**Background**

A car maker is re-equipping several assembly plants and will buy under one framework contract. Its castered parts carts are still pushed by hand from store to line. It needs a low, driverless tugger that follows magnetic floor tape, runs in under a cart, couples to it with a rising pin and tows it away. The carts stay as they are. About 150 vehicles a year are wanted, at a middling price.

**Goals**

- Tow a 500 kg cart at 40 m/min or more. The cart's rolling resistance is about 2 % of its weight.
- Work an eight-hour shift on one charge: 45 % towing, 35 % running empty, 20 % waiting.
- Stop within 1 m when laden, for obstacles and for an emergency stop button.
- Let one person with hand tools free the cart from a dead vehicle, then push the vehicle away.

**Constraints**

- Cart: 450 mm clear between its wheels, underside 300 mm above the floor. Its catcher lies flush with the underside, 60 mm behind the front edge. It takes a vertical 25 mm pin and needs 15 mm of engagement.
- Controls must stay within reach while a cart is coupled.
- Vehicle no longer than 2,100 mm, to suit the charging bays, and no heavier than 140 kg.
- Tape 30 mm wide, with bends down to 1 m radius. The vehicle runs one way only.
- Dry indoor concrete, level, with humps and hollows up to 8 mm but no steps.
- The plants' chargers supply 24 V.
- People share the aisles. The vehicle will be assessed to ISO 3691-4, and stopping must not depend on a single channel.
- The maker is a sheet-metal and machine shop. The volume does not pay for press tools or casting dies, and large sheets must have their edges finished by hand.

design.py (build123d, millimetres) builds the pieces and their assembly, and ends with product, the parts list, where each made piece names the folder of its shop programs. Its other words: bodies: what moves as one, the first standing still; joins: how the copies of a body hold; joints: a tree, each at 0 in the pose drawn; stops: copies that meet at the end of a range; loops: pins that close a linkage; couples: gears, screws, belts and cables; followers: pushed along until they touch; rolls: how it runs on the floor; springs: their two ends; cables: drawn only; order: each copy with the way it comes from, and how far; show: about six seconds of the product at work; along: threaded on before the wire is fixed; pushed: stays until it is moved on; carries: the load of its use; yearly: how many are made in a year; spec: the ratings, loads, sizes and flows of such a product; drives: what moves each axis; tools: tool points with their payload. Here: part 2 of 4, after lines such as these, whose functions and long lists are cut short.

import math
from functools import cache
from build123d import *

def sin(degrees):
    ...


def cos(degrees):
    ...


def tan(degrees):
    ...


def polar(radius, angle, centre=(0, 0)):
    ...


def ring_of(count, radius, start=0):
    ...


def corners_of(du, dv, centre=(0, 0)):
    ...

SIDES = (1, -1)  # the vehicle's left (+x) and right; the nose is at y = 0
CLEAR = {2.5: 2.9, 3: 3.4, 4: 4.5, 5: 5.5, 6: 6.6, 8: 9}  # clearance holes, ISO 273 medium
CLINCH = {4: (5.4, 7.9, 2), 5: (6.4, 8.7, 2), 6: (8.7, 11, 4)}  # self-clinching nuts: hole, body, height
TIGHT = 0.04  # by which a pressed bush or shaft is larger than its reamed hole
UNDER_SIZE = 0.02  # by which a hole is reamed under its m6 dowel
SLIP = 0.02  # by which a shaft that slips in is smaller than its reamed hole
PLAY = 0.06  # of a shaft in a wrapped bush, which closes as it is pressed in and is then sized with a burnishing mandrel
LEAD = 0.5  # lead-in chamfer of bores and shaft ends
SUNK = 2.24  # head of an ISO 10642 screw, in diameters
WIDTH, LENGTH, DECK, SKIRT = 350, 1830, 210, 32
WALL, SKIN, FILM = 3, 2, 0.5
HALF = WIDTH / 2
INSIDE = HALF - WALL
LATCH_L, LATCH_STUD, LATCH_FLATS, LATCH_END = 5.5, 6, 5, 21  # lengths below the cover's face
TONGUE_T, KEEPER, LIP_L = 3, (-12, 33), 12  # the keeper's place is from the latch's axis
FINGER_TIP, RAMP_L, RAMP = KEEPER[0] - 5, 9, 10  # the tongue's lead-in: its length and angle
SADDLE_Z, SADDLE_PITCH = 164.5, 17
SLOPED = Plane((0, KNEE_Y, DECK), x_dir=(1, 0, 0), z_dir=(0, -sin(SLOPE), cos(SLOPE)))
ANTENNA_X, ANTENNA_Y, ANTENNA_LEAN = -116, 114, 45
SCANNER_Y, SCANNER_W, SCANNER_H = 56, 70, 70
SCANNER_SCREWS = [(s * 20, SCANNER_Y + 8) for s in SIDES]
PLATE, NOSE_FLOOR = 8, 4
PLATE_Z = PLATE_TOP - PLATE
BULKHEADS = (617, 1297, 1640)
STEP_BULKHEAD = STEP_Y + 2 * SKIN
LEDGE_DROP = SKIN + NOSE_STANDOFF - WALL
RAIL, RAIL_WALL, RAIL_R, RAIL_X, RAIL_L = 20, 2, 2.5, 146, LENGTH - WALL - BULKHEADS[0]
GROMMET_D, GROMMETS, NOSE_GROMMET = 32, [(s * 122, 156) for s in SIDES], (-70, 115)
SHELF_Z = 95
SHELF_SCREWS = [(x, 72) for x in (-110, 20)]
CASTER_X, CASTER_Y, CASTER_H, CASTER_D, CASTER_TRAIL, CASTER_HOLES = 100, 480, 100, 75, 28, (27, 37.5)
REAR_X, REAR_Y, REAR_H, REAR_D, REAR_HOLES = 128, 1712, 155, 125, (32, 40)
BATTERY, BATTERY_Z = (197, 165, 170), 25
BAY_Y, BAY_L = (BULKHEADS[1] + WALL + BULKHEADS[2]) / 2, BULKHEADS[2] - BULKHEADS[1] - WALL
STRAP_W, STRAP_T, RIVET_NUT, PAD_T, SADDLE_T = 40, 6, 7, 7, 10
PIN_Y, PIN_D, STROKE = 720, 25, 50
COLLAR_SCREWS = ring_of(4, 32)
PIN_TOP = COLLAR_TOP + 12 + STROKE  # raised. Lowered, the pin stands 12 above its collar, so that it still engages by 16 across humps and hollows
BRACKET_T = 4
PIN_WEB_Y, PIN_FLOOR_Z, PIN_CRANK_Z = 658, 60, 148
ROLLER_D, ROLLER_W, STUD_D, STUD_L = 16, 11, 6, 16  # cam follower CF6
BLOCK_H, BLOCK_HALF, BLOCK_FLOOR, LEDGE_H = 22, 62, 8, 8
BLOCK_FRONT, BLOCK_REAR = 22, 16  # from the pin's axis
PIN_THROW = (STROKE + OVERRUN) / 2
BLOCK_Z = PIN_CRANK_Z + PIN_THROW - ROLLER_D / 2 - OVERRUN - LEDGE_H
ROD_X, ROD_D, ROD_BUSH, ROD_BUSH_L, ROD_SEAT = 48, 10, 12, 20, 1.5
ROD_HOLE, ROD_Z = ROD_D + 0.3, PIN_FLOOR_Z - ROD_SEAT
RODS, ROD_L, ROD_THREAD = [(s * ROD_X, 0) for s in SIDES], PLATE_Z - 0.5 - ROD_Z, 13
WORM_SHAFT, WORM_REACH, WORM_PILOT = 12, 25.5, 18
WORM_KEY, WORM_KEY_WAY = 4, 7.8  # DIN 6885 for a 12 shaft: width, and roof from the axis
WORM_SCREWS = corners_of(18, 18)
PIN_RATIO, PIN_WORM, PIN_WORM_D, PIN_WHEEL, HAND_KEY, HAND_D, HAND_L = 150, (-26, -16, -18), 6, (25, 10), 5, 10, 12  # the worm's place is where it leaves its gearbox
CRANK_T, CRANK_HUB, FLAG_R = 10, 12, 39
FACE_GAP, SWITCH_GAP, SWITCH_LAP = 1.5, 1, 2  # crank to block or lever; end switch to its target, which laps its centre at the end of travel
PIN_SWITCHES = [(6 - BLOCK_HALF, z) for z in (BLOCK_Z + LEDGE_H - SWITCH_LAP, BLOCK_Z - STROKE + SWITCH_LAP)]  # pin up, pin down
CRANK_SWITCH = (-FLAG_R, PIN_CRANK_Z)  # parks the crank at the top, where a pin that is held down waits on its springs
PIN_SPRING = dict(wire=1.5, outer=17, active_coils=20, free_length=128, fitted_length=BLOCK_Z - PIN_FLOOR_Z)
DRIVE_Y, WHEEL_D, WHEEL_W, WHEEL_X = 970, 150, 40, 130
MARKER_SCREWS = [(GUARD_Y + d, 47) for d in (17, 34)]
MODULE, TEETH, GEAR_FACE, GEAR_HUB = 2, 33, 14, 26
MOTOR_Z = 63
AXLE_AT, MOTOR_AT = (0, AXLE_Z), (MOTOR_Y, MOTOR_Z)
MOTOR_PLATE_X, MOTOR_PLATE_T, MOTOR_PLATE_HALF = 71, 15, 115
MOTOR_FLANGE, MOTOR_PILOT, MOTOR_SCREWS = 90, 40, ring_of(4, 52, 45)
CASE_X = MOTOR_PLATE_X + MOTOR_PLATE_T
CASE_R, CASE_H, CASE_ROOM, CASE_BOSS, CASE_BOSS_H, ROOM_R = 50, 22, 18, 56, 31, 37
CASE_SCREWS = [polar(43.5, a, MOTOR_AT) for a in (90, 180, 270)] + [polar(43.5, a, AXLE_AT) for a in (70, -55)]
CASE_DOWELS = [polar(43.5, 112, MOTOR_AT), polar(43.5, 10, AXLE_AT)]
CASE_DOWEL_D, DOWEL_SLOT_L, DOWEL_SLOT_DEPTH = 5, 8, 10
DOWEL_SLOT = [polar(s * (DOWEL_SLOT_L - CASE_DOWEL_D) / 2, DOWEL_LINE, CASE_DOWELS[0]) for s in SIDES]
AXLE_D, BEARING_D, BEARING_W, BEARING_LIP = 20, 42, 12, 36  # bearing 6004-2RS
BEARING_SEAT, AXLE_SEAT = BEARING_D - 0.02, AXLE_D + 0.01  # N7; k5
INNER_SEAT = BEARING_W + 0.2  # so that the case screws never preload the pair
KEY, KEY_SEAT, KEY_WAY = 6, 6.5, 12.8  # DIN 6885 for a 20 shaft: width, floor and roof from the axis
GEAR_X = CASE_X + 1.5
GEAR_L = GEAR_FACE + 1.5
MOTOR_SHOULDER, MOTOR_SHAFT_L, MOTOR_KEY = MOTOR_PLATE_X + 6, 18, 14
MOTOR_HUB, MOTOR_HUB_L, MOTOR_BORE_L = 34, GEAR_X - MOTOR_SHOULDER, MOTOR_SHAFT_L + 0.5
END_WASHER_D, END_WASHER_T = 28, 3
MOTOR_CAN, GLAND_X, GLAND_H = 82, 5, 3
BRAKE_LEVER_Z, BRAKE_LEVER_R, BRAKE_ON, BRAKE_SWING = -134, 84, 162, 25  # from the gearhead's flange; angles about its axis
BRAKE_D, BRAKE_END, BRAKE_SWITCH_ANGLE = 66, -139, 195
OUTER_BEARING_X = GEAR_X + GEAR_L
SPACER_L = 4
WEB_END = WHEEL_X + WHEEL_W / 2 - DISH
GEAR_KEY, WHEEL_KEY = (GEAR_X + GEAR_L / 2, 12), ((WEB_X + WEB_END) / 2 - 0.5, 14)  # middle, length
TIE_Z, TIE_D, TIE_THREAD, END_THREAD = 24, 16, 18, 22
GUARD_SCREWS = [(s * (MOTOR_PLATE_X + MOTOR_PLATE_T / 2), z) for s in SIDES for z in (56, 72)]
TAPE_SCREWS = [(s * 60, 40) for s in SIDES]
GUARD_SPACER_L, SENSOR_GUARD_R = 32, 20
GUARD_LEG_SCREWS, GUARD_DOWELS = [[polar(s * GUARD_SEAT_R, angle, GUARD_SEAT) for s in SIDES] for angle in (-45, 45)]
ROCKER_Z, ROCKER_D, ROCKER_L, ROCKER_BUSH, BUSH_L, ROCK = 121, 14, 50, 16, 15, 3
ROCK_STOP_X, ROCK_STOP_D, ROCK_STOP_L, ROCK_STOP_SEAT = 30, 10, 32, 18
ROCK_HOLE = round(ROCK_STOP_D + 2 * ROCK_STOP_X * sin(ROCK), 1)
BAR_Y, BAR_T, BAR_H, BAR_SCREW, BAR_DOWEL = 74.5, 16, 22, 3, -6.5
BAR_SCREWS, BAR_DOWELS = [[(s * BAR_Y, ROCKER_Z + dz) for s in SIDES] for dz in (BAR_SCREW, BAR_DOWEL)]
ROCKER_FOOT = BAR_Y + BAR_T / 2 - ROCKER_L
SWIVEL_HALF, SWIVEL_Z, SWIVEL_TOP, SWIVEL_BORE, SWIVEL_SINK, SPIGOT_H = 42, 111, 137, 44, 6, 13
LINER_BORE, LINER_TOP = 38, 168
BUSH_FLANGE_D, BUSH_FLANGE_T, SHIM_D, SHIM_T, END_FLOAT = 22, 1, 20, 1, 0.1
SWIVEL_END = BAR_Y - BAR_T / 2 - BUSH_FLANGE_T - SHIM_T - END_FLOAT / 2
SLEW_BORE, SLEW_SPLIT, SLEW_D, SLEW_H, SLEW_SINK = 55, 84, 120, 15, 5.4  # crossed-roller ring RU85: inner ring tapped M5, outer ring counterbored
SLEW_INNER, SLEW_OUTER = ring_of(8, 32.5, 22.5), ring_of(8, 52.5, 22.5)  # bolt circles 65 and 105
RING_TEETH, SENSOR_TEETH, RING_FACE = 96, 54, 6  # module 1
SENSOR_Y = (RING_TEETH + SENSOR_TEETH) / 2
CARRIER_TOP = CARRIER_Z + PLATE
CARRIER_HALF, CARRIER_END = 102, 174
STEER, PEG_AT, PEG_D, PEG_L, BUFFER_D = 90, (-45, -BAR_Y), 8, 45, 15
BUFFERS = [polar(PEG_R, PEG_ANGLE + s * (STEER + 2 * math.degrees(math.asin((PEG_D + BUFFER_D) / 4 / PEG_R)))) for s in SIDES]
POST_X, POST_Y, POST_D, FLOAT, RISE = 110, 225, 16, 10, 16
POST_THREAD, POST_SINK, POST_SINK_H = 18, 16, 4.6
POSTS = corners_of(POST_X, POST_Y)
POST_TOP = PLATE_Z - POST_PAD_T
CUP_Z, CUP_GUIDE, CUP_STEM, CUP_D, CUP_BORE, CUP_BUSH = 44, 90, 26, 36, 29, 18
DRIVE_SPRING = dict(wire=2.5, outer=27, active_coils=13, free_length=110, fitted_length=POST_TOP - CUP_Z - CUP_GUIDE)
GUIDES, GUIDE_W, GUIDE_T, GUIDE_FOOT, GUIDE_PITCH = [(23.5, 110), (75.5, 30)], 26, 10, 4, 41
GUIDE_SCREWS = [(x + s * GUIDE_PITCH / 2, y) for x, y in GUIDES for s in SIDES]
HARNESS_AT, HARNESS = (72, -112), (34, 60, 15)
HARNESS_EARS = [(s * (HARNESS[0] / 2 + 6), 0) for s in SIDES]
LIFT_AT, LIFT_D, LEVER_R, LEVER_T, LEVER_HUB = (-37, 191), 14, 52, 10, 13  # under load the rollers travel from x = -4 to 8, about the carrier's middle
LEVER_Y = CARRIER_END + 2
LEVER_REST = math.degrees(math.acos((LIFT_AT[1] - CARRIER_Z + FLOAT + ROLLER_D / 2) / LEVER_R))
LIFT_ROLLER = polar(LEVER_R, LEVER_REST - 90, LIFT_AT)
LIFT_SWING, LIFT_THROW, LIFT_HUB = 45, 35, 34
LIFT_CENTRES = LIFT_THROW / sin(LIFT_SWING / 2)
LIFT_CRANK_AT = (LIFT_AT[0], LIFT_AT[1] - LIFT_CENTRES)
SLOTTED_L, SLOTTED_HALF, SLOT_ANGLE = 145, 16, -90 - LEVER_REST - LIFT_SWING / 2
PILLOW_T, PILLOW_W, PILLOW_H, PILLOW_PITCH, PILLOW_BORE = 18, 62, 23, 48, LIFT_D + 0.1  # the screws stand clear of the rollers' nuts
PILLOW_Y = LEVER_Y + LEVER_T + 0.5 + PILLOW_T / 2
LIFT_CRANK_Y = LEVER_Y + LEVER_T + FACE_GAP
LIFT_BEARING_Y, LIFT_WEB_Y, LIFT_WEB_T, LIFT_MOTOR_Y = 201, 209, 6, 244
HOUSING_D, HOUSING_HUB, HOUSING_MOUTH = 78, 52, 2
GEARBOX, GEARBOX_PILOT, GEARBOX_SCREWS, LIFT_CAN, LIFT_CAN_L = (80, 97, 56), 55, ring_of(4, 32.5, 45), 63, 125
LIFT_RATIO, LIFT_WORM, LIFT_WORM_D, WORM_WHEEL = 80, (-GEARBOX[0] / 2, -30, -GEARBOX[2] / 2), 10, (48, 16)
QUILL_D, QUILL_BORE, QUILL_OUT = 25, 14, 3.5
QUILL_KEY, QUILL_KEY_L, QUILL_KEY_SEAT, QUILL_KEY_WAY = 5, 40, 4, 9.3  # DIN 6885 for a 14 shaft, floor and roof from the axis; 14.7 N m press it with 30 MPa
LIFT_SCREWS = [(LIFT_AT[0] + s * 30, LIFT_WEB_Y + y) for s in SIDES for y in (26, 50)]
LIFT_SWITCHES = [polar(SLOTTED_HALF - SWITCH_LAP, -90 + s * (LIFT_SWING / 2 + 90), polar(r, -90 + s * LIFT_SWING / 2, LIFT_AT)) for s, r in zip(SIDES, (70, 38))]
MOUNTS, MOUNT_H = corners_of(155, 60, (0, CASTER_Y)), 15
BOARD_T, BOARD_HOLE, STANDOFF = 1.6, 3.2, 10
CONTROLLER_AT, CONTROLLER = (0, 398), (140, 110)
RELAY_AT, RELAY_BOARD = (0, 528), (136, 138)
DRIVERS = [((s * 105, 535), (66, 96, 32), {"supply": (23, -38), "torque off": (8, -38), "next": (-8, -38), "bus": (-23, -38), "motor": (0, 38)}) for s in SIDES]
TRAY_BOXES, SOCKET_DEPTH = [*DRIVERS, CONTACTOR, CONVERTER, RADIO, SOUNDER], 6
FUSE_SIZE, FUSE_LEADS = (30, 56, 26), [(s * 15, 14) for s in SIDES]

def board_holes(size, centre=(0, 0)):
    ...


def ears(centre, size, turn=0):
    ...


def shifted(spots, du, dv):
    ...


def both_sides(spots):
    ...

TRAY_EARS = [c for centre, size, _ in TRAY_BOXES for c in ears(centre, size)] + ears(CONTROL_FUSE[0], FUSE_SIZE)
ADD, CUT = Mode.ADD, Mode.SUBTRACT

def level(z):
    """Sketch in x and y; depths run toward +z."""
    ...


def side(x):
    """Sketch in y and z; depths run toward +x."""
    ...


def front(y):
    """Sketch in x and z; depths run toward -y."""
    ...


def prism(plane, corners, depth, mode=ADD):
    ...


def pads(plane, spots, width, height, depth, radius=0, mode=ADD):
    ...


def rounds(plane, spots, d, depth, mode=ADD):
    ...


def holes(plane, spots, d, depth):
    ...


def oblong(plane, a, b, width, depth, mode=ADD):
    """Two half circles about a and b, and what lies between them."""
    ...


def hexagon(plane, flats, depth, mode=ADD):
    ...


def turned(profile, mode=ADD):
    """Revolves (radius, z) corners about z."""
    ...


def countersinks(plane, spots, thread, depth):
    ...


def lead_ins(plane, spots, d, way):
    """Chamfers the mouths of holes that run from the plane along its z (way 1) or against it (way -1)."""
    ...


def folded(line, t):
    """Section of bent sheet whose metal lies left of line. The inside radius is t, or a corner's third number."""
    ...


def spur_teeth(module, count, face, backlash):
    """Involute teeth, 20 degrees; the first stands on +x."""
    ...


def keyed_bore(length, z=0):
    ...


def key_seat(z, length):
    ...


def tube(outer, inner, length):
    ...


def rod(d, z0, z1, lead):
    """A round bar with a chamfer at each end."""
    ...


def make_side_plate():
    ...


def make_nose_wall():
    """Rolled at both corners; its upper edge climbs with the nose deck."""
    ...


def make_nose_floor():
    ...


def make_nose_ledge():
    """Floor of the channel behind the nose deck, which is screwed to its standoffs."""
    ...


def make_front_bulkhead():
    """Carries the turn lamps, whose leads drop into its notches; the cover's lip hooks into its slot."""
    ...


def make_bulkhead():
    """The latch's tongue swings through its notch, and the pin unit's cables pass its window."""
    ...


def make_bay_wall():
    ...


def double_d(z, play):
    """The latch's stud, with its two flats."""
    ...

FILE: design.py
def make_latch_spindle():
    """A coin or screwdriver turns it a quarter, from one detent to the other."""
    neck, foot = -LATCH_L - 0.1, -LATCH_L - 0.8
    with BuildPart() as part:
        turned([(0, foot), (6.5, foot), (6.5, neck), (5.5, neck), (5.5, 1.1), (6.2, 1.1), (6.2, 2.8), (0, 2.8)])
        extrude(double_d(foot, 0), amount=-LATCH_END - foot)
        pads(level(2.8), [(0, 0)], 1.8, 13, -1.4, mode=CUT)
    return part.part


def make_latch_tongue():
    """Under the top plate it holds the cover down; its finger, behind the keeper's head, keeps the cover's lip in its slot.
    The finger's ramp leads it under the plate's edge, and draws down a cover that stands 1.5 proud."""
    edge, back = KEEPER[0] + CAP_HEAD[5] / 2, KEEPER[1] + CAP_HEAD[5] / 2 + 0.3
    with BuildPart() as part:
        prism(level(0), [(edge, edge, 6), (-edge, edge, 6), (-edge, back + 4.5, 8), (FINGER_TIP, back + 4.5, 2), (FINGER_TIP, back, 2), (edge, back, 1)], -TONGUE_T)
        extrude(double_d(0, 0.2), amount=-TONGUE_T, mode=CUT)
        prism(front(back + 5), [(FINGER_TIP + RAMP_L, 0), (FINGER_TIP - 1, 0), (FINGER_TIP - 1, -(RAMP_L + 1) * tan(RAMP))], 8, CUT)
    return part.part


def make_main_switch():
    with BuildPart() as part:
        turned([(0, -34), (11, -34), (11, 0), (17, 0), (16, 6), (0, 6)])
        pads(level(6), [(0, 0)], 30, 8, 10, 3)
    return part.part


def make_charge_socket():
    """Its three contacts are sleeves, sunk in the insulator; the charger's plug has the pins."""
    with BuildPart() as part:
        turned([(0, -28), (11, -28), (11, 0), (15, 0), (15, 3), (9.5, 3), (9.5, -12), (8, -12), (8, 1), (0, 1)])
        holes(level(1), ring_of(3, 4.5, 90), 2.6, -14)
        pads(level(1), [(0, -8)], 2.5, 3, -13, mode=CUT)
    return part.part


# Brackets and trays
def make_nose_shelf():
    """Holds scanner and antenna level under the nose deck."""
    left, right, neck = ANTENNA_X - 16, SCANNER_W / 2 + 3, ANTENNA_Y + 30
    with BuildPart() as part:
        prism(side(left), folded([(STEP_BULKHEAD, SHELF_SCREWS[0][1] - 12), (STEP_BULKHEAD, SHELF_Z), (neck, SHELF_Z)], WALL), right - left)
        prism(level(SHELF_Z), [(left, neck), (left, ANTENNA_Y - 16, 8), (-right, ANTENNA_Y - 16, 15), (-right, SCANNER_Y - 15, 8), (right, SCANNER_Y - 15, 8), (right, neck)], -WALL)
        holes(level(SHELF_Z), SCANNER_SCREWS, CLEAR[4], -WALL)
        holes(level(SHELF_Z), [(ANTENNA_X, ANTENNA_Y)], 6.5, -WALL)
        holes(front(STEP_BULKHEAD), SHELF_SCREWS, CLINCH[5][0], WALL)
    return part.part


def make_electronics_tray():
    with BuildPart() as part:
        prism(side(-165), folded([(-155, 14), (-155, 0), (122, 0), (122, 14)], SKIN), 330)
        holes(level(0), shifted(MOUNTS, 0, -CASTER_Y), CLEAR[5], SKIN)
        holes(level(0), shifted(board_holes(CONTROLLER, CONTROLLER_AT) + board_holes(RELAY_BOARD, RELAY_AT), 0, -CASTER_Y), 4.2, SKIN)
        holes(level(0), shifted(TRAY_EARS, 0, -CASTER_Y), CLINCH[4][0], SKIN)
    return part.part


def circuit_board(size):
    with BuildPart() as part:
        pads(level(0), [(0, 0)], *size, BOARD_T)
        holes(level(0), board_holes(size), BOARD_HOLE, BOARD_T)
    return part.part


def make_controller_board():
    return circuit_board(CONTROLLER)


def make_relay_board():
    return circuit_board(RELAY_BOARD)


def make_battery_strap():
    with BuildPart() as part:
        pads(level(0), [(0, 0)], 2 * RAIL_X + RAIL, STRAP_W, STRAP_T, 4)
        countersinks(level(STRAP_T), [(s * RAIL_X, 0) for s in SIDES], 5, STRAP_T)
    return part.part


def make_battery_pad():
    """The strap squeezes it from 7 to 5."""
    with BuildPart() as part:
        pads(level(0), [(0, 0)], 120, STRAP_W - 4, -PAD_T, 4)
    return part.part


@cache
def make_bay_liner():
    """The batteries squeeze it from 7 to 5; it takes up the scatter of their cases and of the welded bay."""
    with BuildPart() as part:
        pads(level(0), [(0, 0)], 160, 100, PAD_T, 4)
    return part.part


@cache
def make_cable_saddle():
    """Holds the harness against the side plate, which is at x = 0."""
    with BuildPart() as part:
        prism(front(SADDLE_T / 2), [(0, -14), (0, -4.5), (-14, -4.5, 4), (-14, 4.5, 4), (0, 4.5), (0, 14), (-18, 14, 3), (-18, -14, 3)], SADDLE_T)
        holes(side(0), [(0, s * SADDLE_PITCH / 2) for s in SIDES], 3, -18)
    return part.part


# Pin unit
def make_tow_pin():
    """Ground to h7. An end screw draws it down on the floor of the block's bore."""
    length, r = PIN_TOP - BLOCK_Z - BLOCK_FLOOR, (PIN_D - SLIP) / 2
    with BuildPart() as part:
        turned([(0, 0), (r - 1, 0), (r, 1), (r, length - 4), (r - 2.5, length), (0, length)])
        holes(level(0), [(0, 0)], 8, END_THREAD)
    return part.part


def make_pin_bracket():
    """Its upper flange is clamped under the top plate by the collar's screws.
    The guide rods' holes and seats are cut in line after bending, square to that flange, so that the rods stand parallel to the pin."""
    web, top = PIN_WEB_Y - PIN_Y, level(PLATE_Z)
    with BuildPart() as part:
        prism(side(-BLOCK_HALF - 4), folded([(42, PLATE_Z), (web, PLATE_Z), (web, PIN_FLOOR_Z - BRACKET_T), (13, PIN_FLOOR_Z - BRACKET_T)], BRACKET_T), 2 * BLOCK_HALF + 8)
        holes(top, [(0, 0)], PIN_D + 5, -BRACKET_T)
        holes(top, COLLAR_SCREWS, CLINCH[6][0], -BRACKET_T)
        holes(top, RODS, ROD_HOLE, ROD_Z - PLATE_Z)
        holes(level(PIN_FLOOR_Z), RODS, CLEAR[5], -BRACKET_T)
        holes(level(PIN_FLOOR_Z), [(0, 0)], 15, -BRACKET_T)  # the pin's end screw and its driver pass here
        holes(front(web), [(0, PIN_CRANK_Z)], WORM_PILOT + 0.3, -BRACKET_T)
        holes(front(web), shifted(WORM_SCREWS, 0, PIN_CRANK_Z), CLEAR[5], -BRACKET_T)
        holes(front(web), PIN_SWITCHES + [CRANK_SWITCH], 8, -BRACKET_T)
    return part.part


def make_pin_block():
    """Seats the pin's foot; the crank's roller presses on its ledge, and its top face stops on the buffers."""
    ledge = PIN_WEB_Y + WORM_REACH + FACE_GAP - PIN_Y
    with BuildPart() as part:
        prism(side(-BLOCK_HALF), [(ledge, 0), (BLOCK_REAR, 0), (BLOCK_REAR, BLOCK_H), (-BLOCK_FRONT, BLOCK_H), (-BLOCK_FRONT, LEDGE_H), (ledge, LEDGE_H)], 2 * BLOCK_HALF)
        holes(level(BLOCK_FLOOR), [(0, 0)], PIN_D, BLOCK_H)
        holes(level(0), [(0, 0)], CLEAR[8], BLOCK_FLOOR)
        holes(level(0), RODS, ROD_BUSH, BLOCK_H)
        lead_ins(level(BLOCK_H), [(0, 0)], PIN_D, -1)
        lead_ins(level(BLOCK_H), RODS, ROD_BUSH, -1)
    return part.part


@cache
def make_guide_rod():
    with BuildPart() as part:
        rod(ROD_D, 0, ROD_L, LEAD)
        holes(level(0), [(0, 0)], 5, ROD_THREAD)
    return part.part


@cache
def make_pin_spring():
    return tube(PIN_SPRING["outer"], PIN_SPRING["outer"] - 2 * PIN_SPRING["wire"], PIN_SPRING["fitted_length"])


def make_pin_crank():
    """The arm points to +x; the key carries the torque, and the set screw from -x holds it against the shaft's shoulder.
    Its flag covers the crank switch while the roller is at the top; the arm ends short of that switch."""
    with BuildPart() as part:
        oblong(level(0), (-1, 0), (PIN_THROW - 5, 0), 2 * CRANK_HUB - 2, CRANK_T)
        oblong(level(0), (0, 0), (0, 3 - FLAG_R), CRANK_HUB, CRANK_T)
        holes(level(0), [(0, 0)], WORM_SHAFT, CRANK_T)
        lead_ins(level(0), [(0, 0)], WORM_SHAFT, 1)
        pads(level(0), [(WORM_KEY_WAY / 2, 0)], WORM_KEY_WAY, WORM_KEY, CRANK_T, mode=CUT)
        holes(level(0), [(PIN_THROW, 0)], STUD_D, CRANK_T)
        lead_ins(level(CRANK_T), [(PIN_THROW, 0)], STUD_D, -1)
        holes(side(0), [(0, CRANK_T / 2)], 5, -CRANK_HUB)
    return part.part


# Lift
LIFT_HALF = PILLOW_Y + PILLOW_T / 2
CROSS_PIN = 5
# Along the crank's axis, forward from the gearbox's face
HOUSING_BODY, BEARING_Z, CRANK_Z = [LIFT_MOTOR_Y - y for y in (LIFT_WEB_Y + LIFT_WEB_T, LIFT_BEARING_Y + BEARING_W, LIFT_CRANK_Y + CRANK_T)]
QUILL_END = -GEARBOX[2] - QUILL_OUT


def make_crank():
    """The lift's. The arm points to +x; a cross pin carries the torque, with 37 MPa of shear."""
    with BuildPart() as part:
        oblong(level(0), (-3, 0), (LIFT_THROW - 8, 0), LIFT_HUB, CRANK_T)
        for spot, d, z, way in (((0, 0), AXLE_D, 0, 1), ((LIFT_THROW, 0), STUD_D, CRANK_T, -1)):
            holes(level(0), [spot], d, CRANK_T)
            lead_ins(level(z), [spot], d, way)
        holes(front(LIFT_HUB), [(0, CRANK_T / 2)], CROSS_PIN, 2 * LIFT_HUB)
    return part.part


def make_crank_shaft():
    """The crank stands ahead of its collar and the bearing behind it; an end screw draws its shoulder against the gearbox's hollow shaft."""
    tail, neck, seat, nose, end, top = (QUILL_BORE - SLIP) / 2, AXLE_D / 2 - 1, AXLE_SEAT / 2, (AXLE_D - SLIP) / 2, QUILL_END + 1, CRANK_Z + CRANK_T
    with BuildPart() as part:
        turned([(0, end), (tail - LEAD, end), (tail, end + LEAD), (tail, QUILL_OUT), (neck, QUILL_OUT), (neck, BEARING_Z - 2), (seat, BEARING_Z), (seat, BEARING_Z + BEARING_W),
                (GEAR_HUB / 2, BEARING_Z + BEARING_W), (GEAR_HUB / 2, CRANK_Z), (nose, CRANK_Z), (nose, top - LEAD), (nose - LEAD, top), (0, top)])
        quill_key(CUT)
        holes(front(AXLE_D), [(0, CRANK_Z + CRANK_T / 2)], CROSS_PIN - UNDER_SIZE, 2 * AXLE_D)
        holes(level(end), [(0, 0)], 6, POST_THREAD)
    return part.part


def quill_key(mode):
    oblong(side(QUILL_KEY_SEAT), *[(0, LIFT_WORM[2] + s * (QUILL_KEY_L - QUILL_KEY) / 2) for s in SIDES], QUILL_KEY, QUILL_KEY, mode)


def make_crank_key():
    with BuildPart() as part:
        quill_key(ADD)
    return part.part


def make_crank_housing():
    """Centres on the gearbox's pilot, so that its bearing is in line with the gearbox's own. Those locate the shaft; this one floats in a through bore."""
    pilot, seat, top = GEARBOX_PILOT / 2, BEARING_D / 2, BEARING_Z + BEARING_W + HOUSING_MOUTH
    with BuildPart() as part:
        turned([(pilot + LEAD, 0), (HOUSING_D / 2, 0), (HOUSING_D / 2, HOUSING_BODY), (HOUSING_HUB / 2, HOUSING_BODY), (HOUSING_HUB / 2, top - LEAD), (HOUSING_HUB / 2 - LEAD, top),
                (seat + LEAD, top), (seat, top - LEAD), (seat, BEARING_Z), (seat + LEAD, BEARING_Z - 1), (seat + LEAD, QUILL_OUT), (pilot, QUILL_OUT), (pilot, LEAD)])
        holes(level(0), GEARBOX_SCREWS, CLEAR[6], HOUSING_BODY)
    return part.part


def make_lift_shaft():
    with BuildPart() as part:
        rod(LIFT_D - SLIP, -LIFT_HALF, LIFT_HALF, LEAD)
        holes(side(-LIFT_D), [(0, s * (LEVER_Y + LEVER_T / 2)) for s in SIDES], CROSS_PIN - UNDER_SIZE, 2 * LIFT_D)
    return part.part

def lever_holes(z, way):
    """Shaft and roller enter at height z."""
    for spot, d in (((0, 0), LIFT_D), ((0, -LEVER_R), STUD_D)):
        holes(level(0), [spot], d, LEVER_T)
        lead_ins(level(z), [spot], d, way)
    holes(side(-2 * LEVER_HUB), [(0, LEVER_T / 2)], CROSS_PIN, 4 * LEVER_HUB)


def make_lift_lever():
    """Hangs toward -y from its shaft."""
    with BuildPart() as part:
        oblong(level(0), (0, 0), (0, 3 - LEVER_R), 2 * LEVER_HUB, LEVER_T)
        lever_holes(0, 1)
    return part.part


def make_slotted_lever():
    """A lift lever with a second arm, in whose slot the crank's roller runs."""
    arm = Plane((0, 0, 0), x_dir=(cos(SLOT_ANGLE), sin(SLOT_ANGLE), 0))
    with BuildPart() as part:
        oblong(level(0), (0, 0), (0, 3 - LEVER_R), 2 * LEVER_HUB, LEVER_T)
        prism(arm, [(0, -LEVER_HUB), (28, -SLOTTED_HALF), (SLOTTED_L, -SLOTTED_HALF, 10), (SLOTTED_L, SLOTTED_HALF, 10), (28, SLOTTED_HALF), (0, LEVER_HUB)], LEVER_T)
        oblong(arm, (LIFT_CENTRES - LIFT_THROW - 1, 0), (LIFT_CENTRES + LIFT_THROW + 1, 0), ROLLER_D + 0.2, LEVER_T, CUT)
        lever_holes(LEVER_T, -1)
    return part.part


@cache
def make_pillow():
    """Bronze block in which the lift shaft turns; it hangs under the top plate."""
    centre = [(0, LIFT_AT[1] - PLATE_Z)]
    with BuildPart() as part:
        pads(level(0), [(0, 0)], PILLOW_W, PILLOW_T, -PILLOW_H)
        holes(front(PILLOW_T / 2), centre, PILLOW_BORE, PILLOW_T)
        for s in SIDES:
            lead_ins(front(s * PILLOW_T / 2), centre, PILLOW_BORE, s)
        holes(level(0), [(s * PILLOW_PITCH / 2, 0) for s in SIDES], CLEAR[6], -PILLOW_H)
    return part.part


def make_lift_bracket():
    """It is screwed from above, since the gearbox hangs under its flange."""
    web = front(LIFT_WEB_Y)
    with BuildPart() as part:
        prism(side(LIFT_AT[0] - 43), folded([(LIFT_WEB_Y + 62, PLATE_Z), (LIFT_WEB_Y, PLATE_Z), (LIFT_WEB_Y, LIFT_CRANK_AT[1] - HOUSING_D / 2)], LIFT_WEB_T), 97)
        holes(level(PLATE_Z), LIFT_SCREWS, 6, -LIFT_WEB_T)
        holes(web, [LIFT_CRANK_AT], HOUSING_HUB + 0.4, -LIFT_WEB_T)
        holes(web, shifted(GEARBOX_SCREWS, *LIFT_CRANK_AT), CLEAR[6], -LIFT_WEB_T)
        holes(web, LIFT_SWITCHES, 8, -LIFT_WEB_T)
    return part.part


# Suspension and swivel
def make_carrier():
    """The notches in its ends pass the lift rollers at rest, when the drive unit goes in or comes out."""
    ear = 24
    quarter = [(CARRIER_HALF, POST_Y - 85, 30), (POST_X + ear, POST_Y - 35, 30), (POST_X + ear, POST_Y + ear, ear - 1), (POST_X - ear, POST_Y + ear, ear - 1), (POST_X - ear, POST_Y - 13, 20), (POST_X - 16, CARRIER_END, 5)]
    half = quarter + [(-x, y, r) for x, y, r in quarter[::-1]]
    with BuildPart() as part:
        prism(level(0), half + [(-x, -y, r) for x, y, r in half], PLATE)
        pads(level(0), [(LIFT_ROLLER[0], s * CARRIER_END) for s in SIDES], ROLLER_D + 3, 2 * ROLLER_W + 2, PLATE, 2, CUT)
        holes(level(0), [(0, 0)], SLEW_SPLIT + 4, PLATE)
        holes(level(0), POSTS, CUP_D - 1.7, PLATE)
        holes(level(0), [(0, SENSOR_Y)], 11, PLATE)  # the sensor slides 0.5 to set the backlash
        holes(level(0), BUFFERS, PEG_D - UNDER_SIZE, PLATE)
        holes(level(0), both_sides(GUARD_DOWELS), 4 - UNDER_SIZE, PLATE)
        holes(level(0), SLEW_OUTER + both_sides(GUARD_LEG_SCREWS), 5, PLATE)
        holes(level(0), GUIDE_SCREWS + shifted(HARNESS_EARS, *HARNESS_AT), 4, PLATE)
    return part.part


@cache
def make_spring_cup():
    """Its rim meets the post's pad at the end of the rise, its foot the post's washer at the end of the drop. The guide is reamed once the cup is welded in."""
    seat, top, r, stem, bore = CARRIER_TOP - CUP_Z, POST_TOP - RISE - CUP_Z, CUP_D / 2, CUP_STEM / 2, CUP_BUSH / 2
    with BuildPart() as part:
        turned([(bore + LEAD, 0), (stem - LEAD, 0), (stem, LEAD), (stem, CUP_GUIDE - 12), (r - 1, CUP_GUIDE - 6), (r - 1, seat), (r, seat), (r, top),
                (CUP_BORE / 2, top), (CUP_BORE / 2, CUP_GUIDE), (bore + LEAD, CUP_GUIDE), (bore, CUP_GUIDE - LEAD), (bore, LEAD)])
    return part.part


@cache
def make_post():
    """Ground to h7; its top is faced square in the collet."""
    foot, r = CUP_Z - FLOAT - POST_TOP, (POST_D - SLIP) / 2
    with BuildPart() as part:
        turned([(0, 0), (r - 0.3, 0), (r, -0.3), (r, foot + 2), (r - 1, foot), (0, foot)])
        holes(level(0), [(0, 0)], 8, -END_THREAD)
        holes(level(foot), [(0, 0)], 6, POST_THREAD)
    return part.part


@cache
def make_end_washer():
    """The same under each post, in each motor gear and behind the lift's gearbox."""
    return tube(END_WASHER_D, CLEAR[6], END_WASHER_T)


@cache
def make_drive_spring():
    return tube(DRIVE_SPRING["outer"], DRIVE_SPRING["outer"] - 2 * DRIVE_SPRING["wire"], DRIVE_SPRING["fitted_length"])


def make_swivel_block():
    """Its spigot centres the toothed ring and the slewing ring. A rocker pin stands in each end, which leaves the bore free for the cables."""
    with BuildPart() as part:
        pads(level(SWIVEL_Z), [(0, 0)], 2 * SWIVEL_HALF, 2 * SWIVEL_END, SWIVEL_TOP - SWIVEL_Z, 6)
        rounds(level(SWIVEL_TOP), [(0, 0)], SLEW_BORE - 0.04, SPIGOT_H)
        chamfer(part.edges().group_by(Axis.Z)[-1], LEAD)
        holes(level(SWIVEL_Z), [(0, 0)], SWIVEL_BORE, 40)
        lead_ins(level(SWIVEL_TOP + SPIGOT_H), [(0, 0)], SWIVEL_BORE, -1)
        holes(level(SWIVEL_Z), SLEW_INNER, CLEAR[5], SWIVEL_TOP - SWIVEL_Z)
        holes(level(SWIVEL_Z), SLEW_INNER, 10, SWIVEL_SINK)
        for s in SIDES:
            for x, d, seat in ((0, ROCKER_D, SWIVEL_END - ROCKER_FOOT), (ROCK_STOP_X, ROCK_STOP_D, ROCK_STOP_SEAT)):
                holes(front(s * SWIVEL_END), [(x, ROCKER_Z)], d - UNDER_SIZE, s * (seat + 2))
                lead_ins(front(s * SWIVEL_END), [(x, ROCKER_Z)], d - UNDER_SIZE, s)
    return part.part


def make_swivel_liner():
    """Lines the cables' way through the swivel; both its lips are round."""
    bore, r, flange, seat = LINER_BORE / 2, (SWIVEL_BORE + 2 * TIGHT) / 2, SLEW_BORE / 2 - 0.5, SWIVEL_TOP + SPIGOT_H
    with BuildPart() as part:
        turned([(bore, SWIVEL_Z, 2), (r - LEAD, SWIVEL_Z), (r, SWIVEL_Z + LEAD), (r, seat), (flange, seat), (flange, LINER_TOP), (bore, LINER_TOP, 6)])
    return part.part


@cache
def make_cable_guide():
    """A bridge under which three cables slide side by side."""
    w, end = GUIDE_W / 2, GUIDE_PITCH / 2 + 5
    half = [(w, 9, 2), (w, 0), (end, 0), (end, GUIDE_FOOT), (w + 3, GUIDE_FOOT), (w + 3, 13, 4)]
    with BuildPart() as part:
        prism(front(GUIDE_T / 2), half + [(-x, *rest) for x, *rest in half[::-1]], GUIDE_T)
        holes(level(0), [(s * GUIDE_PITCH / 2, 0) for s in SIDES], CLEAR[4], GUIDE_FOOT)
    return part.part


def make_toothed_ring():
    with BuildPart() as part:
        spur_teeth(1, RING_TEETH, RING_FACE, 0.1)
        rounds(level(RING_FACE), [(0, 0)], SLEW_SPLIT - 4, 1)
        holes(level(0), [(0, 0)], SLEW_BORE, RING_FACE + 1)
        holes(level(0), SLEW_INNER, CLEAR[5], RING_FACE + 1)
    return part.part


def make_sensor_gear():
    with BuildPart() as part:
        spur_teeth(1, SENSOR_TEETH, RING_FACE - 1, 0.1)
        rounds(level(0), [(0, 0)], 18, 14)
        holes(level(0), [(0, 0)], 6, 14)
        holes(side(0), [(0, 9.5)], 3, 9)
    return part.part


@cache
def make_cross_bar():
    """Joins the motor plates and rocks on its pin; a dowel in the wide hole limits the rock."""
    with BuildPart() as part:
        pads(front(BAR_T / 2), [(0, 0)], 2 * MOTOR_PLATE_X, BAR_H, BAR_T)
        holes(front(BAR_T / 2), [(0, 0)], ROCKER_BUSH, BAR_T)
        holes(front(BAR_T / 2), [(ROCK_STOP_X, 0)], ROCK_HOLE, BAR_T)
        holes(level(BAR_H / 2), [(PEG_AT[0], 0)], PEG_D - UNDER_SIZE, -BAR_H)
        for s in SIDES:
            holes(side(s * MOTOR_PLATE_X), [(0, BAR_SCREW)], 8, -s * 17)
            holes(side(s * MOTOR_PLATE_X), [(0, BAR_DOWEL)], 4 - UNDER_SIZE, -s * 10)
            lead_ins(front(s * BAR_T / 2), [(0, 0)], ROCKER_BUSH, s)
    return part.part


def make_tie_rod():
    with BuildPart() as part:
        rod(TIE_D, -MOTOR_PLATE_X, MOTOR_PLATE_X, LEAD)
        for s in SIDES:
            holes(level(s * MOTOR_PLATE_X), [(0, 0)], 6, -s * TIE_THREAD)
    return part.part


# Wheel drives, the right one being the left one turned half round
@cache
def make_motor_plate():
    """z = 0 is its inner face, x the vehicle's y, and y the height."""
    t, low, high = MOTOR_PLATE_T, MOTOR_Z - CASE_R, ROCKER_Z + BAR_H / 2
    with BuildPart() as part:
        pads(level(0), [(0, (low + high) / 2)], 2 * MOTOR_PLATE_HALF, high - low, t, 8)
        pads(level(0), [(76, MOTOR_Z + 3)], 36, 64, t, 10, CUT)
        holes(level(t), [AXLE_AT], BEARING_D, -INNER_SEAT)
        holes(level(0), [AXLE_AT], BEARING_LIP, t)
        holes(level(0), [MOTOR_AT], MOTOR_PILOT, t)
        lead_ins(level(t), [AXLE_AT], BEARING_D, -1)
        lead_ins(level(0), [MOTOR_AT], MOTOR_PILOT, 1)
        sunk = shifted(MOTOR_SCREWS, *MOTOR_AT) + [(0, TIE_Z)]
        holes(level(0), sunk, CLEAR[6], t)
        holes(level(t), sunk, 11, -7)
        holes(level(0), BAR_SCREWS, CLEAR[8], t)
        holes(level(0), BAR_DOWELS, 4, t)
        holes(level(0), CASE_SCREWS, 5, t)
        holes(level(0), CASE_DOWELS, CASE_DOWEL_D - UNDER_SIZE, t)
        for s in SIDES:
            holes(side(s * MOTOR_PLATE_HALF), [(z, t / 2) for x, z in GUARD_SCREWS if x > 0], 5, -s * 12)
    return part.part


@cache
def make_gear_case():
    """Packed with 40 g of gear grease. The bearings' seals, the gearhead's pilot and liquid sealant on the joint face shut it."""
    with BuildPart() as part:
        oblong(level(0), MOTOR_AT, AXLE_AT, 2 * CASE_R, CASE_H)
        rounds(level(0), [AXLE_AT], CASE_BOSS, CASE_BOSS_H)
        oblong(level(0), MOTOR_AT, AXLE_AT, 2 * ROOM_R, CASE_ROOM, CUT)
        holes(level(0), [AXLE_AT], BEARING_SEAT, OUTER_BEARING_X + BEARING_W - CASE_X)
        holes(level(0), [AXLE_AT], BEARING_LIP, CASE_BOSS_H)
        lead_ins(level(CASE_ROOM), [AXLE_AT], BEARING_SEAT, 1)
        holes(level(0), CASE_SCREWS, CLEAR[5], CASE_H)
        holes(level(CASE_H), CASE_SCREWS, 10, -6)
        holes(level(0), CASE_DOWELS[1:], CASE_DOWEL_D, CASE_H)
        oblong(level(0), *DOWEL_SLOT, CASE_DOWEL_D + SLIP, DOWEL_SLOT_DEPTH, CUT)
    return part.part


@cache
def make_spur_gear():
    with BuildPart() as part:
        spur_teeth(MODULE, TEETH, GEAR_FACE, 0.1)
        rounds(level(0), [(0, 0)], GEAR_HUB + 1, GEAR_L)
        keyed_bore(GEAR_L)
        lead_ins(level(0), [(0, 0)], AXLE_D, 1)
    return part.part


@cache
def make_motor_gear():
    """Slides on the gearhead's keyed shaft; an end screw and washer in its recess clamp it against the shaft's shoulder."""
    with BuildPart() as part:
        spur_teeth(MODULE, TEETH, GEAR_FACE, 0.1)
        rounds(level(0), [(0, 0)], MOTOR_HUB, -MOTOR_HUB_L)
        holes(level(MOTOR_BORE_L - MOTOR_HUB_L), [(0, 0)], END_WASHER_D + 2, GEAR_FACE)
        keyed_bore(MOTOR_BORE_L, -MOTOR_HUB_L)
        lead_ins(level(-MOTOR_HUB_L), [(0, 0)], AXLE_D, 1)
    return part.part


@cache
def make_axle():
    """z is the distance from the vehicle's middle. The end screw clamps gear, bearing, spacer and wheel against the collar."""
    r, start, end = AXLE_D / 2, CASE_X - BEARING_W, WEB_END - 1
    with BuildPart() as part:
        turned([(0, start), (r - 0.5, start), (AXLE_SEAT / 2, start + 0.5), (AXLE_SEAT / 2, CASE_X), (GEAR_HUB / 2, CASE_X), (GEAR_HUB / 2, GEAR_X), (r, GEAR_X), (r, end - 0.5), (r - 0.5, end), (0, end)])
        key_seat(*GEAR_KEY)
        key_seat(*WHEEL_KEY)
        holes(level(end), [(0, 0)], 8, -END_THREAD)
    return part.part


@cache
def make_wheel_spacer():
    return tube(GEAR_HUB, AXLE_D + 0.2, SPACER_L)


@cache
def make_wheel_washer():
    return tube(34, CLEAR[8], BRACKET_T)


# Bought units
@cache
def make_drive_motor():
    """Gearhead, motor and brake in line; z = 0 is the flange. The release lever swings in a slot of the brake."""
    slot = [polar(5, BRAKE_ON + 90), polar(5, BRAKE_ON + 90, polar(40, BRAKE_ON)), polar(5, BRAKE_ON - BRAKE_SWING - 90, polar(40, BRAKE_ON - BRAKE_SWING)), polar(5, BRAKE_ON - BRAKE_SWING - 90)]
    with BuildPart() as part:
        pads(level(0), [(0, 0)], MOTOR_FLANGE, MOTOR_FLANGE, -55, 4)
        rounds(level(-55), [(0, 0)], MOTOR_CAN, -55)
        rounds(level(-110), [(0, 0)], BRAKE_D, BRAKE_END + 110)
        rounds(side(0), [(0, -MOTOR_PLATE_X - GLAND_X)], 14, MOTOR_CAN / 2 + GLAND_H)
        rounds(level(0), [(0, 0)], MOTOR_PILOT - 0.04, 5)
        holes(level(5), [(0, 0)], 26.2, -20)
        holes(level(0), MOTOR_SCREWS, 6, -14)
        holes(level(BRAKE_LEVER_Z - 0.1), [(0, 0)], 40.2, 4.2)
        prism(level(BRAKE_LEVER_Z - 0.1), slot, 4.2, CUT)
    return part.part


@cache
def make_brake_lever():
    """Reached through the arch. Raised, its cam holds the brake open and forces both contacts of its switch apart."""
    with BuildPart() as part:
        rounds(level(0), [(0, 0)], 40, 4)
        oblong(level(0), (0, 0), (BRAKE_LEVER_R, 0), 10, 4)
        rounds(level(4), [(BRAKE_LEVER_R, 0)], 12, -20)
    return part.part


@cache
def make_brake_switch():
    """Comes on the brake, with its cores in the motor's cable. One contact lies in each stop channel."""
    with BuildPart() as part:
        pads(level(BRAKE_END), [(BRAKE_D / 2 + 4.5, 0)], 10, 20, 18, 1.5)
        holes(level(BRAKE_END), [(0, 0)], BRAKE_D, 18)
    return part.part


@cache
def make_drive_shaft():
    """20 h7, with a tapped end; its key comes fitted."""
    start, r, end = MOTOR_PLATE_X - 14.9, (AXLE_D - SLIP) / 2, MOTOR_SHOULDER + MOTOR_SHAFT_L
    with BuildPart() as part:
        turned([(0, start), (13, start), (13, MOTOR_SHOULDER), (r, MOTOR_SHOULDER), (r, end - LEAD), (r - LEAD, end), (0, end)])
        oblong(side(KEY_SEAT), *[(0, end - MOTOR_SHAFT_L / 2 + s * (MOTOR_KEY - KEY) / 2) for s in SIDES], KEY, KEY)
        holes(level(end), [(0, 0)], 6, -16)
    return part.part


def make_pin_motor():
    """The output points to +z, the motor to +x, and the worm's hand end to -x."""
    with BuildPart() as part:
        pads(level(0), [(PIN_WORM[0] + 35, 0)], 70, 52, -36, 6)
        rounds(side(PIN_WORM[0] + 70), [PIN_WORM[1:]], 35, 58)
        rounds(level(0), [(0, 0)], WORM_PILOT, 3)
        holes(level(3), [(0, 0)], WORM_SHAFT + 0.2, -28)
        holes(level(PIN_WORM[2] - PIN_WHEEL[1] / 2 - 0.1), [(0, 0)], PIN_WHEEL[0] + 0.2, PIN_WHEEL[1] + 0.2)
        holes(side(PIN_WORM[0]), [PIN_WORM[1:]], PIN_WORM_D + 0.2, -2 * PIN_WORM[0])
        holes(level(0), WORM_SCREWS, 5, -9)
    return part.part


def make_pin_motor_shaft():
    """12 h7, with the worm wheel and a shoulder for the crank; its key comes fitted."""
    r, shoulder = (WORM_SHAFT - SLIP) / 2, WORM_REACH - CRANK_T
    with BuildPart() as part:
        turned([(0, -24.9), (r, -24.9), (r, 3.1), (8, 3.1), (8, shoulder), (r, shoulder), (r, WORM_REACH - LEAD), (r - LEAD, WORM_REACH), (0, WORM_REACH)])
        rounds(level(PIN_WORM[2] - PIN_WHEEL[1] / 2), [(0, 0)], *PIN_WHEEL)
        pads(level(shoulder), [(WORM_KEY_WAY - 0.3 - WORM_KEY / 2, 0)], WORM_KEY, WORM_KEY, CRANK_T - 1)
    return part.part


def make_lift_motor():
    """z = 0 is the gearbox's face; the motor points to +x, and the worm's hand end to -x."""
    (w, h, depth), (wheel, face) = GEARBOX, WORM_WHEEL
    with BuildPart() as part:
        pads(level(0), [(0, (w - h) / 2)], w, h, -depth, 10)
        rounds(level(0), [(0, 0)], GEARBOX_PILOT - 0.04, QUILL_OUT - 1)
        rounds(side(w / 2 - 10), [LIFT_WORM[1:]], 44, 15)
        rounds(side(w / 2 + 5), [LIFT_WORM[1:]], LIFT_CAN, LIFT_CAN_L)
        holes(level(QUILL_OUT), [(0, 0)], QUILL_D + 0.2, QUILL_END - QUILL_OUT)
        holes(level(-(depth - face) / 2 + 0.1), [(0, 0)], wheel + 0.2, -face - 0.2)
        holes(side(LIFT_WORM[0]), [LIFT_WORM[1:]], LIFT_WORM_D + 0.2, w - 10)
        holes(level(0), GEARBOX_SCREWS, 6, -12)
    return part.part


def make_lift_motor_shaft():
    """The hollow shaft, with the worm wheel."""
    wheel, face = WORM_WHEEL
    with BuildPart() as part:
        rod(QUILL_D, QUILL_END, QUILL_OUT, LEAD)
        rounds(level(LIFT_WORM[2] - face / 2), [(0, 0)], wheel, face)
        holes(level(QUILL_END), [(0, 0)], QUILL_BORE, QUILL_OUT - QUILL_END)
        pads(level(QUILL_END), [(QUILL_KEY_WAY / 2, 0)], QUILL_KEY_WAY, QUILL_KEY, QUILL_OUT - QUILL_END, mode=CUT)
    return part.part


def make_worm(d, length):
    """z = 0 is the gearbox's wall; the end outside has the key's socket."""
    with BuildPart() as part:
        rounds(level(0.1), [(0, 0)], d, -length)
        rod(HAND_D + d - PIN_WORM_D, 0.1, HAND_L, LEAD)
        hexagon(level(HAND_L), HAND_KEY, -8, CUT)
    return part.part


@cache
def make_roller():
    with BuildPart() as part:
        turned([*shank(STUD_D, STUD_L), (STUD_D / 2, 0), (5.5, 0), (5.5, 1), (ROLLER_D / 2, 1), (ROLLER_D / 2, 1 + ROLLER_W), (0, 1 + ROLLER_W)])
        hexagon(level(1 + ROLLER_W), 3, -3, CUT)
    return part.part


@cache
def make_end_switch():
    with BuildPart() as part:
        rod(8, -42, 0, 0.5)
    return part.part


def make_slewing_outer():
    with BuildPart() as part:
        add(tube(SLEW_D, SLEW_SPLIT + 0.2, SLEW_H))
        holes(level(0), SLEW_OUTER, CLEAR[5], SLEW_H)
        holes(level(0), SLEW_OUTER, 9.5, SLEW_SINK)
    return part.part


def make_slewing_inner():
    with BuildPart() as part:
        add(tube(SLEW_SPLIT, SLEW_BORE, SLEW_H))
        holes(level(0), SLEW_INNER, 5, SLEW_H)
    return part.part


def make_angle_sensor():
    with BuildPart() as part:
        turned([(3.05, -14), (5, -14), (5, 0), (11, 0), (11, 12), (0, 12), (0, 2), (3.05, 2)])
    return part.part


def make_sensor_shaft():
    with BuildPart() as part:
        rounds(level(1.9), [(0, 0)], 6, SWIVEL_TOP + 1 - CARRIER_TOP - 1.9)
    return part.part


@cache
def make_tray_mount():
    with BuildPart() as part:
        turned([(0, -PLATE), (2.5, -PLATE), (2.5, 0), (7.5, 0), (7.5, MOUNT_H), (0, MOUNT_H)])
        holes(level(MOUNT_H), [(0, 0)], 5, -7)
    return part.part


@cache
def make_caster_plate():
    with BuildPart() as part:
        pads(level(0), [(0, 0)], 74, 95, -4, 6)
        rounds(level(-4), [(0, 0)], 56, -5)
        rounds(level(-9), [(0, 0)], 16, -4)
        holes(level(0), corners_of(*CASTER_HOLES), CLEAR[8], -4)
    return part.part


@cache
def make_caster_fork():
    axle, crown = CASTER_D / 2 - CASTER_H, -9.1
    with BuildPart() as part:
        rounds(level(crown), [(0, 0)], 60, -8)
        for x in (-19, 16):
            prism(side(x), [(-22, crown - 4), (22, crown - 4), (CASTER_TRAIL + 13, axle - 10, 8), (CASTER_TRAIL - 8, axle - 10, 8)], 3)
        rounds(side(-20), [(CASTER_TRAIL, axle)], 10, 40)
        holes(level(crown), [(0, 0)], 16.2, -4)
    return part.part


@cache
def make_rear_fork():
    axle = REAR_D / 2 - REAR_H
    with BuildPart() as part:
        pads(level(0), [(0, 0)], 85, 100, -4, 6)
        for x in (-24, 20):
            prism(side(x), [(-36, -4), (36, -4), (14, axle - 14, 10), (-14, axle - 14, 10)], 4)
        rounds(side(-26), [(0, axle)], 12, 52)
        holes(level(0), corners_of(*REAR_HOLES), CLEAR[8], -4)
    return part.part


@cache
def make_idle_wheel(d, width, axle):
    r, h = d / 2, width / 2
    with BuildPart() as part:
        turned([(axle / 2 + 0.05, -h - 0.8), (axle, -h - 0.8), (axle + 2, -h + 5), (r - 12, -h + 5), (r - 10, -h), (r, -h, 4), (r, h, 4), (r - 10, h), (r - 12, h - 5), (axle + 2, h - 5), (axle, h + 0.8), (axle / 2 + 0.05, h + 0.8)])
    return part.part


TERMINALS = [(s * 78, 55) for s in SIDES]


@cache
def make_battery():
    with BuildPart() as part:
        pads(level(0), [(0, 0)], *BATTERY, 5)
        pads(level(BATTERY[2]), [(s * 82, 60) for s in SIDES], 36, 48, -14, mode=CUT)
        rounds(level(BATTERY[2] - 14), TERMINALS, 16, 6)
    return part.part


def cased(size):
    pads(level(0), [(0, 0)], *size, 2)
    pads(level(0), [(0, 0)], 18, size[1] + 22, 2, 3)
    holes(level(0), ears((0, 0), size), CLEAR[4], 2)


def make_box(box, fins=0):
    """A cased unit with two ears, and keyed sockets in its top."""
    _, size, sockets = box
    with BuildPart() as part:
        cased(size)
        if fins:
            pads(level(size[2]), [((k - (fins - 1) / 2) * 8, 0) for k in range(fins)], 4, size[1] - 40, -8, mode=CUT)
        pads(level(size[2]), sockets.values(), 11, 10, -SOCKET_DEPTH, 1, CUT)
        pads(level(size[2]), shifted(sockets.values(), 2, 5), 2, 3, -SOCKET_DEPTH, mode=CUT)
    return part.part


@cache
def make_motor_driver():
    return make_box(DRIVERS[0], 7)


@cache
def make_fuse_holder():
    """The fuse lies under the cap; the leads go into screw terminals in its side."""
    with BuildPart() as part:
        cased(FUSE_SIZE)
        pads(level(FUSE_SIZE[2]), [(0, 0)], 14, 36, 3, 3)
        holes(side(FUSE_SIZE[0] / 2), FUSE_LEADS, 9, -SOCKET_DEPTH)
    return part.part


def make_harness_plug():
    """Plug and socket, mated; each half clamps its cables. It is reached through the top plate's window."""
    with BuildPart() as part:
        pads(level(0), [(0, 0)], *HARNESS, 2)
        pads(level(0), [(0, 0)], HARNESS[0] + 22, 14, 2, 3)
        pads(level(HARNESS[2]), [(0, 10)], HARNESS[0], 1, -1, mode=CUT)
        holes(level(0), HARNESS_EARS, CLEAR[4], 2)
    return part.part


def make_tape_sensor():
    with BuildPart() as part:
        pads(front(0), [(0, 0)], 160, 20, -30, 2)
        holes(front(0), [(x, 0) for x, _ in TAPE_SCREWS], 4, -9)
    return part.part


def make_marker_reader():
    with BuildPart() as part:
        pads(side(0), [(0, 0)], 30, 34, -30, 2)
        holes(side(0), [(s * (MARKER_SCREWS[1][0] - MARKER_SCREWS[0][0]) / 2, 0) for s in SIDES], 3, -8)
    return part.part


@cache
def make_guard_spacer():
    with BuildPart() as part:
        hexagon(level(0), 8, GUARD_SPACER_L)
        rounds(level(0), [(0, 0)], 5, -7)
        holes(level(GUARD_SPACER_L), [(0, 0)], 5, -10)
    return part.part


@cache
def make_grommet(hole):
    r = hole / 2
    with BuildPart() as part:
        turned([(r - 3, -2), (r + 2, -2), (r + 2, 0), (r, 0), (r, WALL), (r + 0.8, WALL), (r, WALL + 2), (r - 3, WALL + 2)])
    return part.part


@cache
def make_bush(outer, inner, length):
    return tube(outer, inner, length)


@cache
def make_rocker_bush():
    bore, r, flange = (ROCKER_D + PLAY) / 2, (ROCKER_BUSH + TIGHT) / 2, BUSH_FLANGE_D / 2
    with BuildPart() as part:
        turned([(bore, -BUSH_FLANGE_T), (flange, -BUSH_FLANGE_T), (flange, 0), (r, 0), (r, BAR_T), (bore, BAR_T)])
    return part.part


# Standard parts
CAP_HEAD = {4: 7, 5: 8.5, 6: 10, 8: 13}
BUTTON_HEAD = {2.5: (4.7, 1.4), 3: (5.7, 1.65), 4: (7.6, 2.2), 5: (9.5, 2.75), 6: (10.5, 3.3), 8: (14, 4.4)}
HEX_KEY = {2.5: 1.5, 3: 2, 4: 2.5, 5: 3, 6: 4, 8: 5}


def shank(d, length):
    return [(0, -length), (0.4 * d, -length), (d / 2, 0.1 * d - length)]


@cache
def cap_screw(d, length):
    r = CAP_HEAD[d] / 2
    with BuildPart() as part:
        turned([*shank(d, length), (d / 2, 0), (r, 0), (r, 0.9 * d), (0.9 * r, d), (0, d)])
        hexagon(level(d), min(d - 1, 6), -0.55 * d, CUT)
    return part.part


@cache
def button_screw(d, length):
    r, high = BUTTON_HEAD[d][0] / 2, BUTTON_HEAD[d][1]
    with BuildPart() as part:
        turned([*shank(d, length), (d / 2, 0), (r, 0), (r, 0.15 * high), (0.8 * r, 0.65 * high), (0.42 * r, high), (0, high)])
        hexagon(level(high), HEX_KEY[d], -0.6 * high, CUT)
    return part.part


@cache
def sunk_screw(d, length):
    with BuildPart() as part:
        turned([*shank(d, length), (d / 2, (1 - SUNK) * d / 2), (SUNK * d / 2, 0), (0, 0)])
        hexagon(level(0), HEX_KEY[d], -0.44 * d, CUT)
    return part.part


@cache
def set_screw(d, length):
    with BuildPart() as part:
        turned([*shank(d, length), (d / 2, 0), (0, 0)])
        hexagon(level(0), d / 2, -0.39 * length, CUT)
    return part.part

@cache
def nut(d, flats, high):
    with BuildPart() as part:
        hexagon(level(0), flats, high)
        holes(level(0), [(0, 0)], d, high)
    return part.part


@cache
def clinch_nut(d):
    hole, body, high = CLINCH[d]
    with BuildPart() as part:
        turned([(d / 2, -0.9), (hole / 2, -0.9), (hole / 2, 0), (body / 2, 0), (body / 2, high), (d / 2, high)])
    return part.part


@cache
def dowel(d, length):
    with BuildPart() as part:
        rod(d, 0, length, 0.1 * d)
    return part.part


@cache
def key(length):
    with BuildPart() as part:
        oblong(side(KEY_SEAT), (0, (KEY - length) / 2), (0, (length - KEY) / 2), KEY, KEY)
    return part.part


# Places
UP, DOWN, LEFT, RIGHT, BACK, AHEAD = (0, 0, 1), (0, 0, -1), (1, 0, 0), (-1, 0, 0), (0, 1, 0), (0, -1, 0)


def at(x, y, z, axis=UP, toward=None):
    """A piece's z along axis and its x along toward."""
    return Plane((x, y, z), x_dir=toward or (BACK if axis[0] else LEFT), z_dir=axis).location


def spin(angle):
    return Rotation(0, 0, angle)


def on_panel(spot, height=0):
    return SLOPED.location * Location((*spot, height))


def in_unit(x, y, z, axis=UP, toward=None):
    return at(x, DRIVE_Y + y, z, axis, toward)


def in_drive(spots, x, turn=0):
    """On both wheel drives, pointing outward: spots are y and z of the left one."""
    return [in_unit(s * x, s * y, z, (s, 0, 0), (0, s, 0)) * spin(turn) for s in SIDES for y, z in spots]


def fuse_place(fuse):
    centre, z, turn = fuse
    return at(*centre, z) * spin(turn)


CRANK_Y = PIN_WEB_Y + WORM_REACH
LIFT_CRANK_WAY = (-cos(LIFT_SWING / 2), 0, sin(LIFT_SWING / 2))
LEVER_WAY = (cos(LEVER_REST), 0, sin(LEVER_REST))
SLOT_ROLLER = polar(LIFT_THROW, 180 - LIFT_SWING / 2, LIFT_CRANK_AT)
SENSOR_TURN = 90 + 180 / SENSOR_TEETH
PIN_CRANK = at(0, CRANK_Y - CRANK_T, PIN_CRANK_Z, BACK, UP)
PIN_GEARBOX = at(0, PIN_WEB_Y, PIN_CRANK_Z, BACK, DOWN)
LIFT_GEARBOX, LIFT_OUTPUT = [in_unit(LIFT_CRANK_AT[0], LIFT_MOTOR_Y, LIFT_CRANK_AT[1], AHEAD, way) for way in (LEFT, LIFT_CRANK_WAY)]
LIFT_CRANK = LIFT_OUTPUT * at(0, 0, CRANK_Z)
CRANKS = [(PIN_CRANK, PIN_THROW), (LIFT_CRANK, LIFT_THROW)]
PIN_HAND, LIFT_HAND = PIN_GEARBOX * at(*PIN_WORM, RIGHT), LIFT_GEARBOX * at(*LIFT_WORM, RIGHT)
LEVERS = [in_unit(LIFT_AT[0], y, LIFT_AT[1], AHEAD, LEVER_WAY) for y in (-LEVER_Y, LEVER_Y + LEVER_T)]
END_WASHERS = [in_unit(x, y, CUP_Z - FLOAT, DOWN) for x, y in POSTS] + in_drive([MOTOR_AT], MOTOR_SHOULDER + MOTOR_BORE_L) + [LIFT_OUTPUT * at(0, 0, QUILL_END, DOWN)]
BEARINGS = in_drive([AXLE_AT], CASE_X - BEARING_W) + in_drive([AXLE_AT], OUTER_BEARING_X) + [LIFT_GEARBOX * at(0, 0, BEARING_Z)]
SENSOR_GEAR = in_unit(0, SENSOR_Y, SWIVEL_TOP + 1) * spin(SENSOR_TURN)
BATTERIES = [at(0, BAY_Y + s * BATTERY[1] / 2, BATTERY_Z, UP, (-s, 0, 0)) for s in (-1, 1)]
STANDOFFS = board_holes(CONTROLLER, CONTROLLER_AT) + board_holes(RELAY_BOARD, RELAY_AT)
GROMMET_PLACES = [at(NOSE_GROMMET[0], STEP_BULKHEAD + WALL, NOSE_GROMMET[1], AHEAD)] + [at(x, BULKHEADS[0], z, BACK) for x, z in GROMMETS]
MARKER_Y = (MARKER_SCREWS[0][0] + MARKER_SCREWS[1][0]) / 2

if __name__ == "__main__":
    assembly = Compound(children=[
        *[at(x, 0, 0) * make_side_plate() for x in (INSIDE, -HALF)],  # Side plate
        at(0, 0, 0) * make_nose_wall(),  # Nose wall-1
        at(0, 0, SKIRT) * make_nose_floor(),  # Nose floor-1
        on_panel((0, 0), -LEDGE_DROP) * make_nose_ledge(),  # Nose ledge-1
        at(0, STEP_BULKHEAD, 0) * make_front_bulkhead(),  # Front bulkhead-1
        at(0, BULKHEADS[0], 0) * make_bulkhead(),  # Bulkhead-1
        *[at(0, y, 0) * make_bay_wall() for y in BULKHEADS[1:]],  # Bay wall
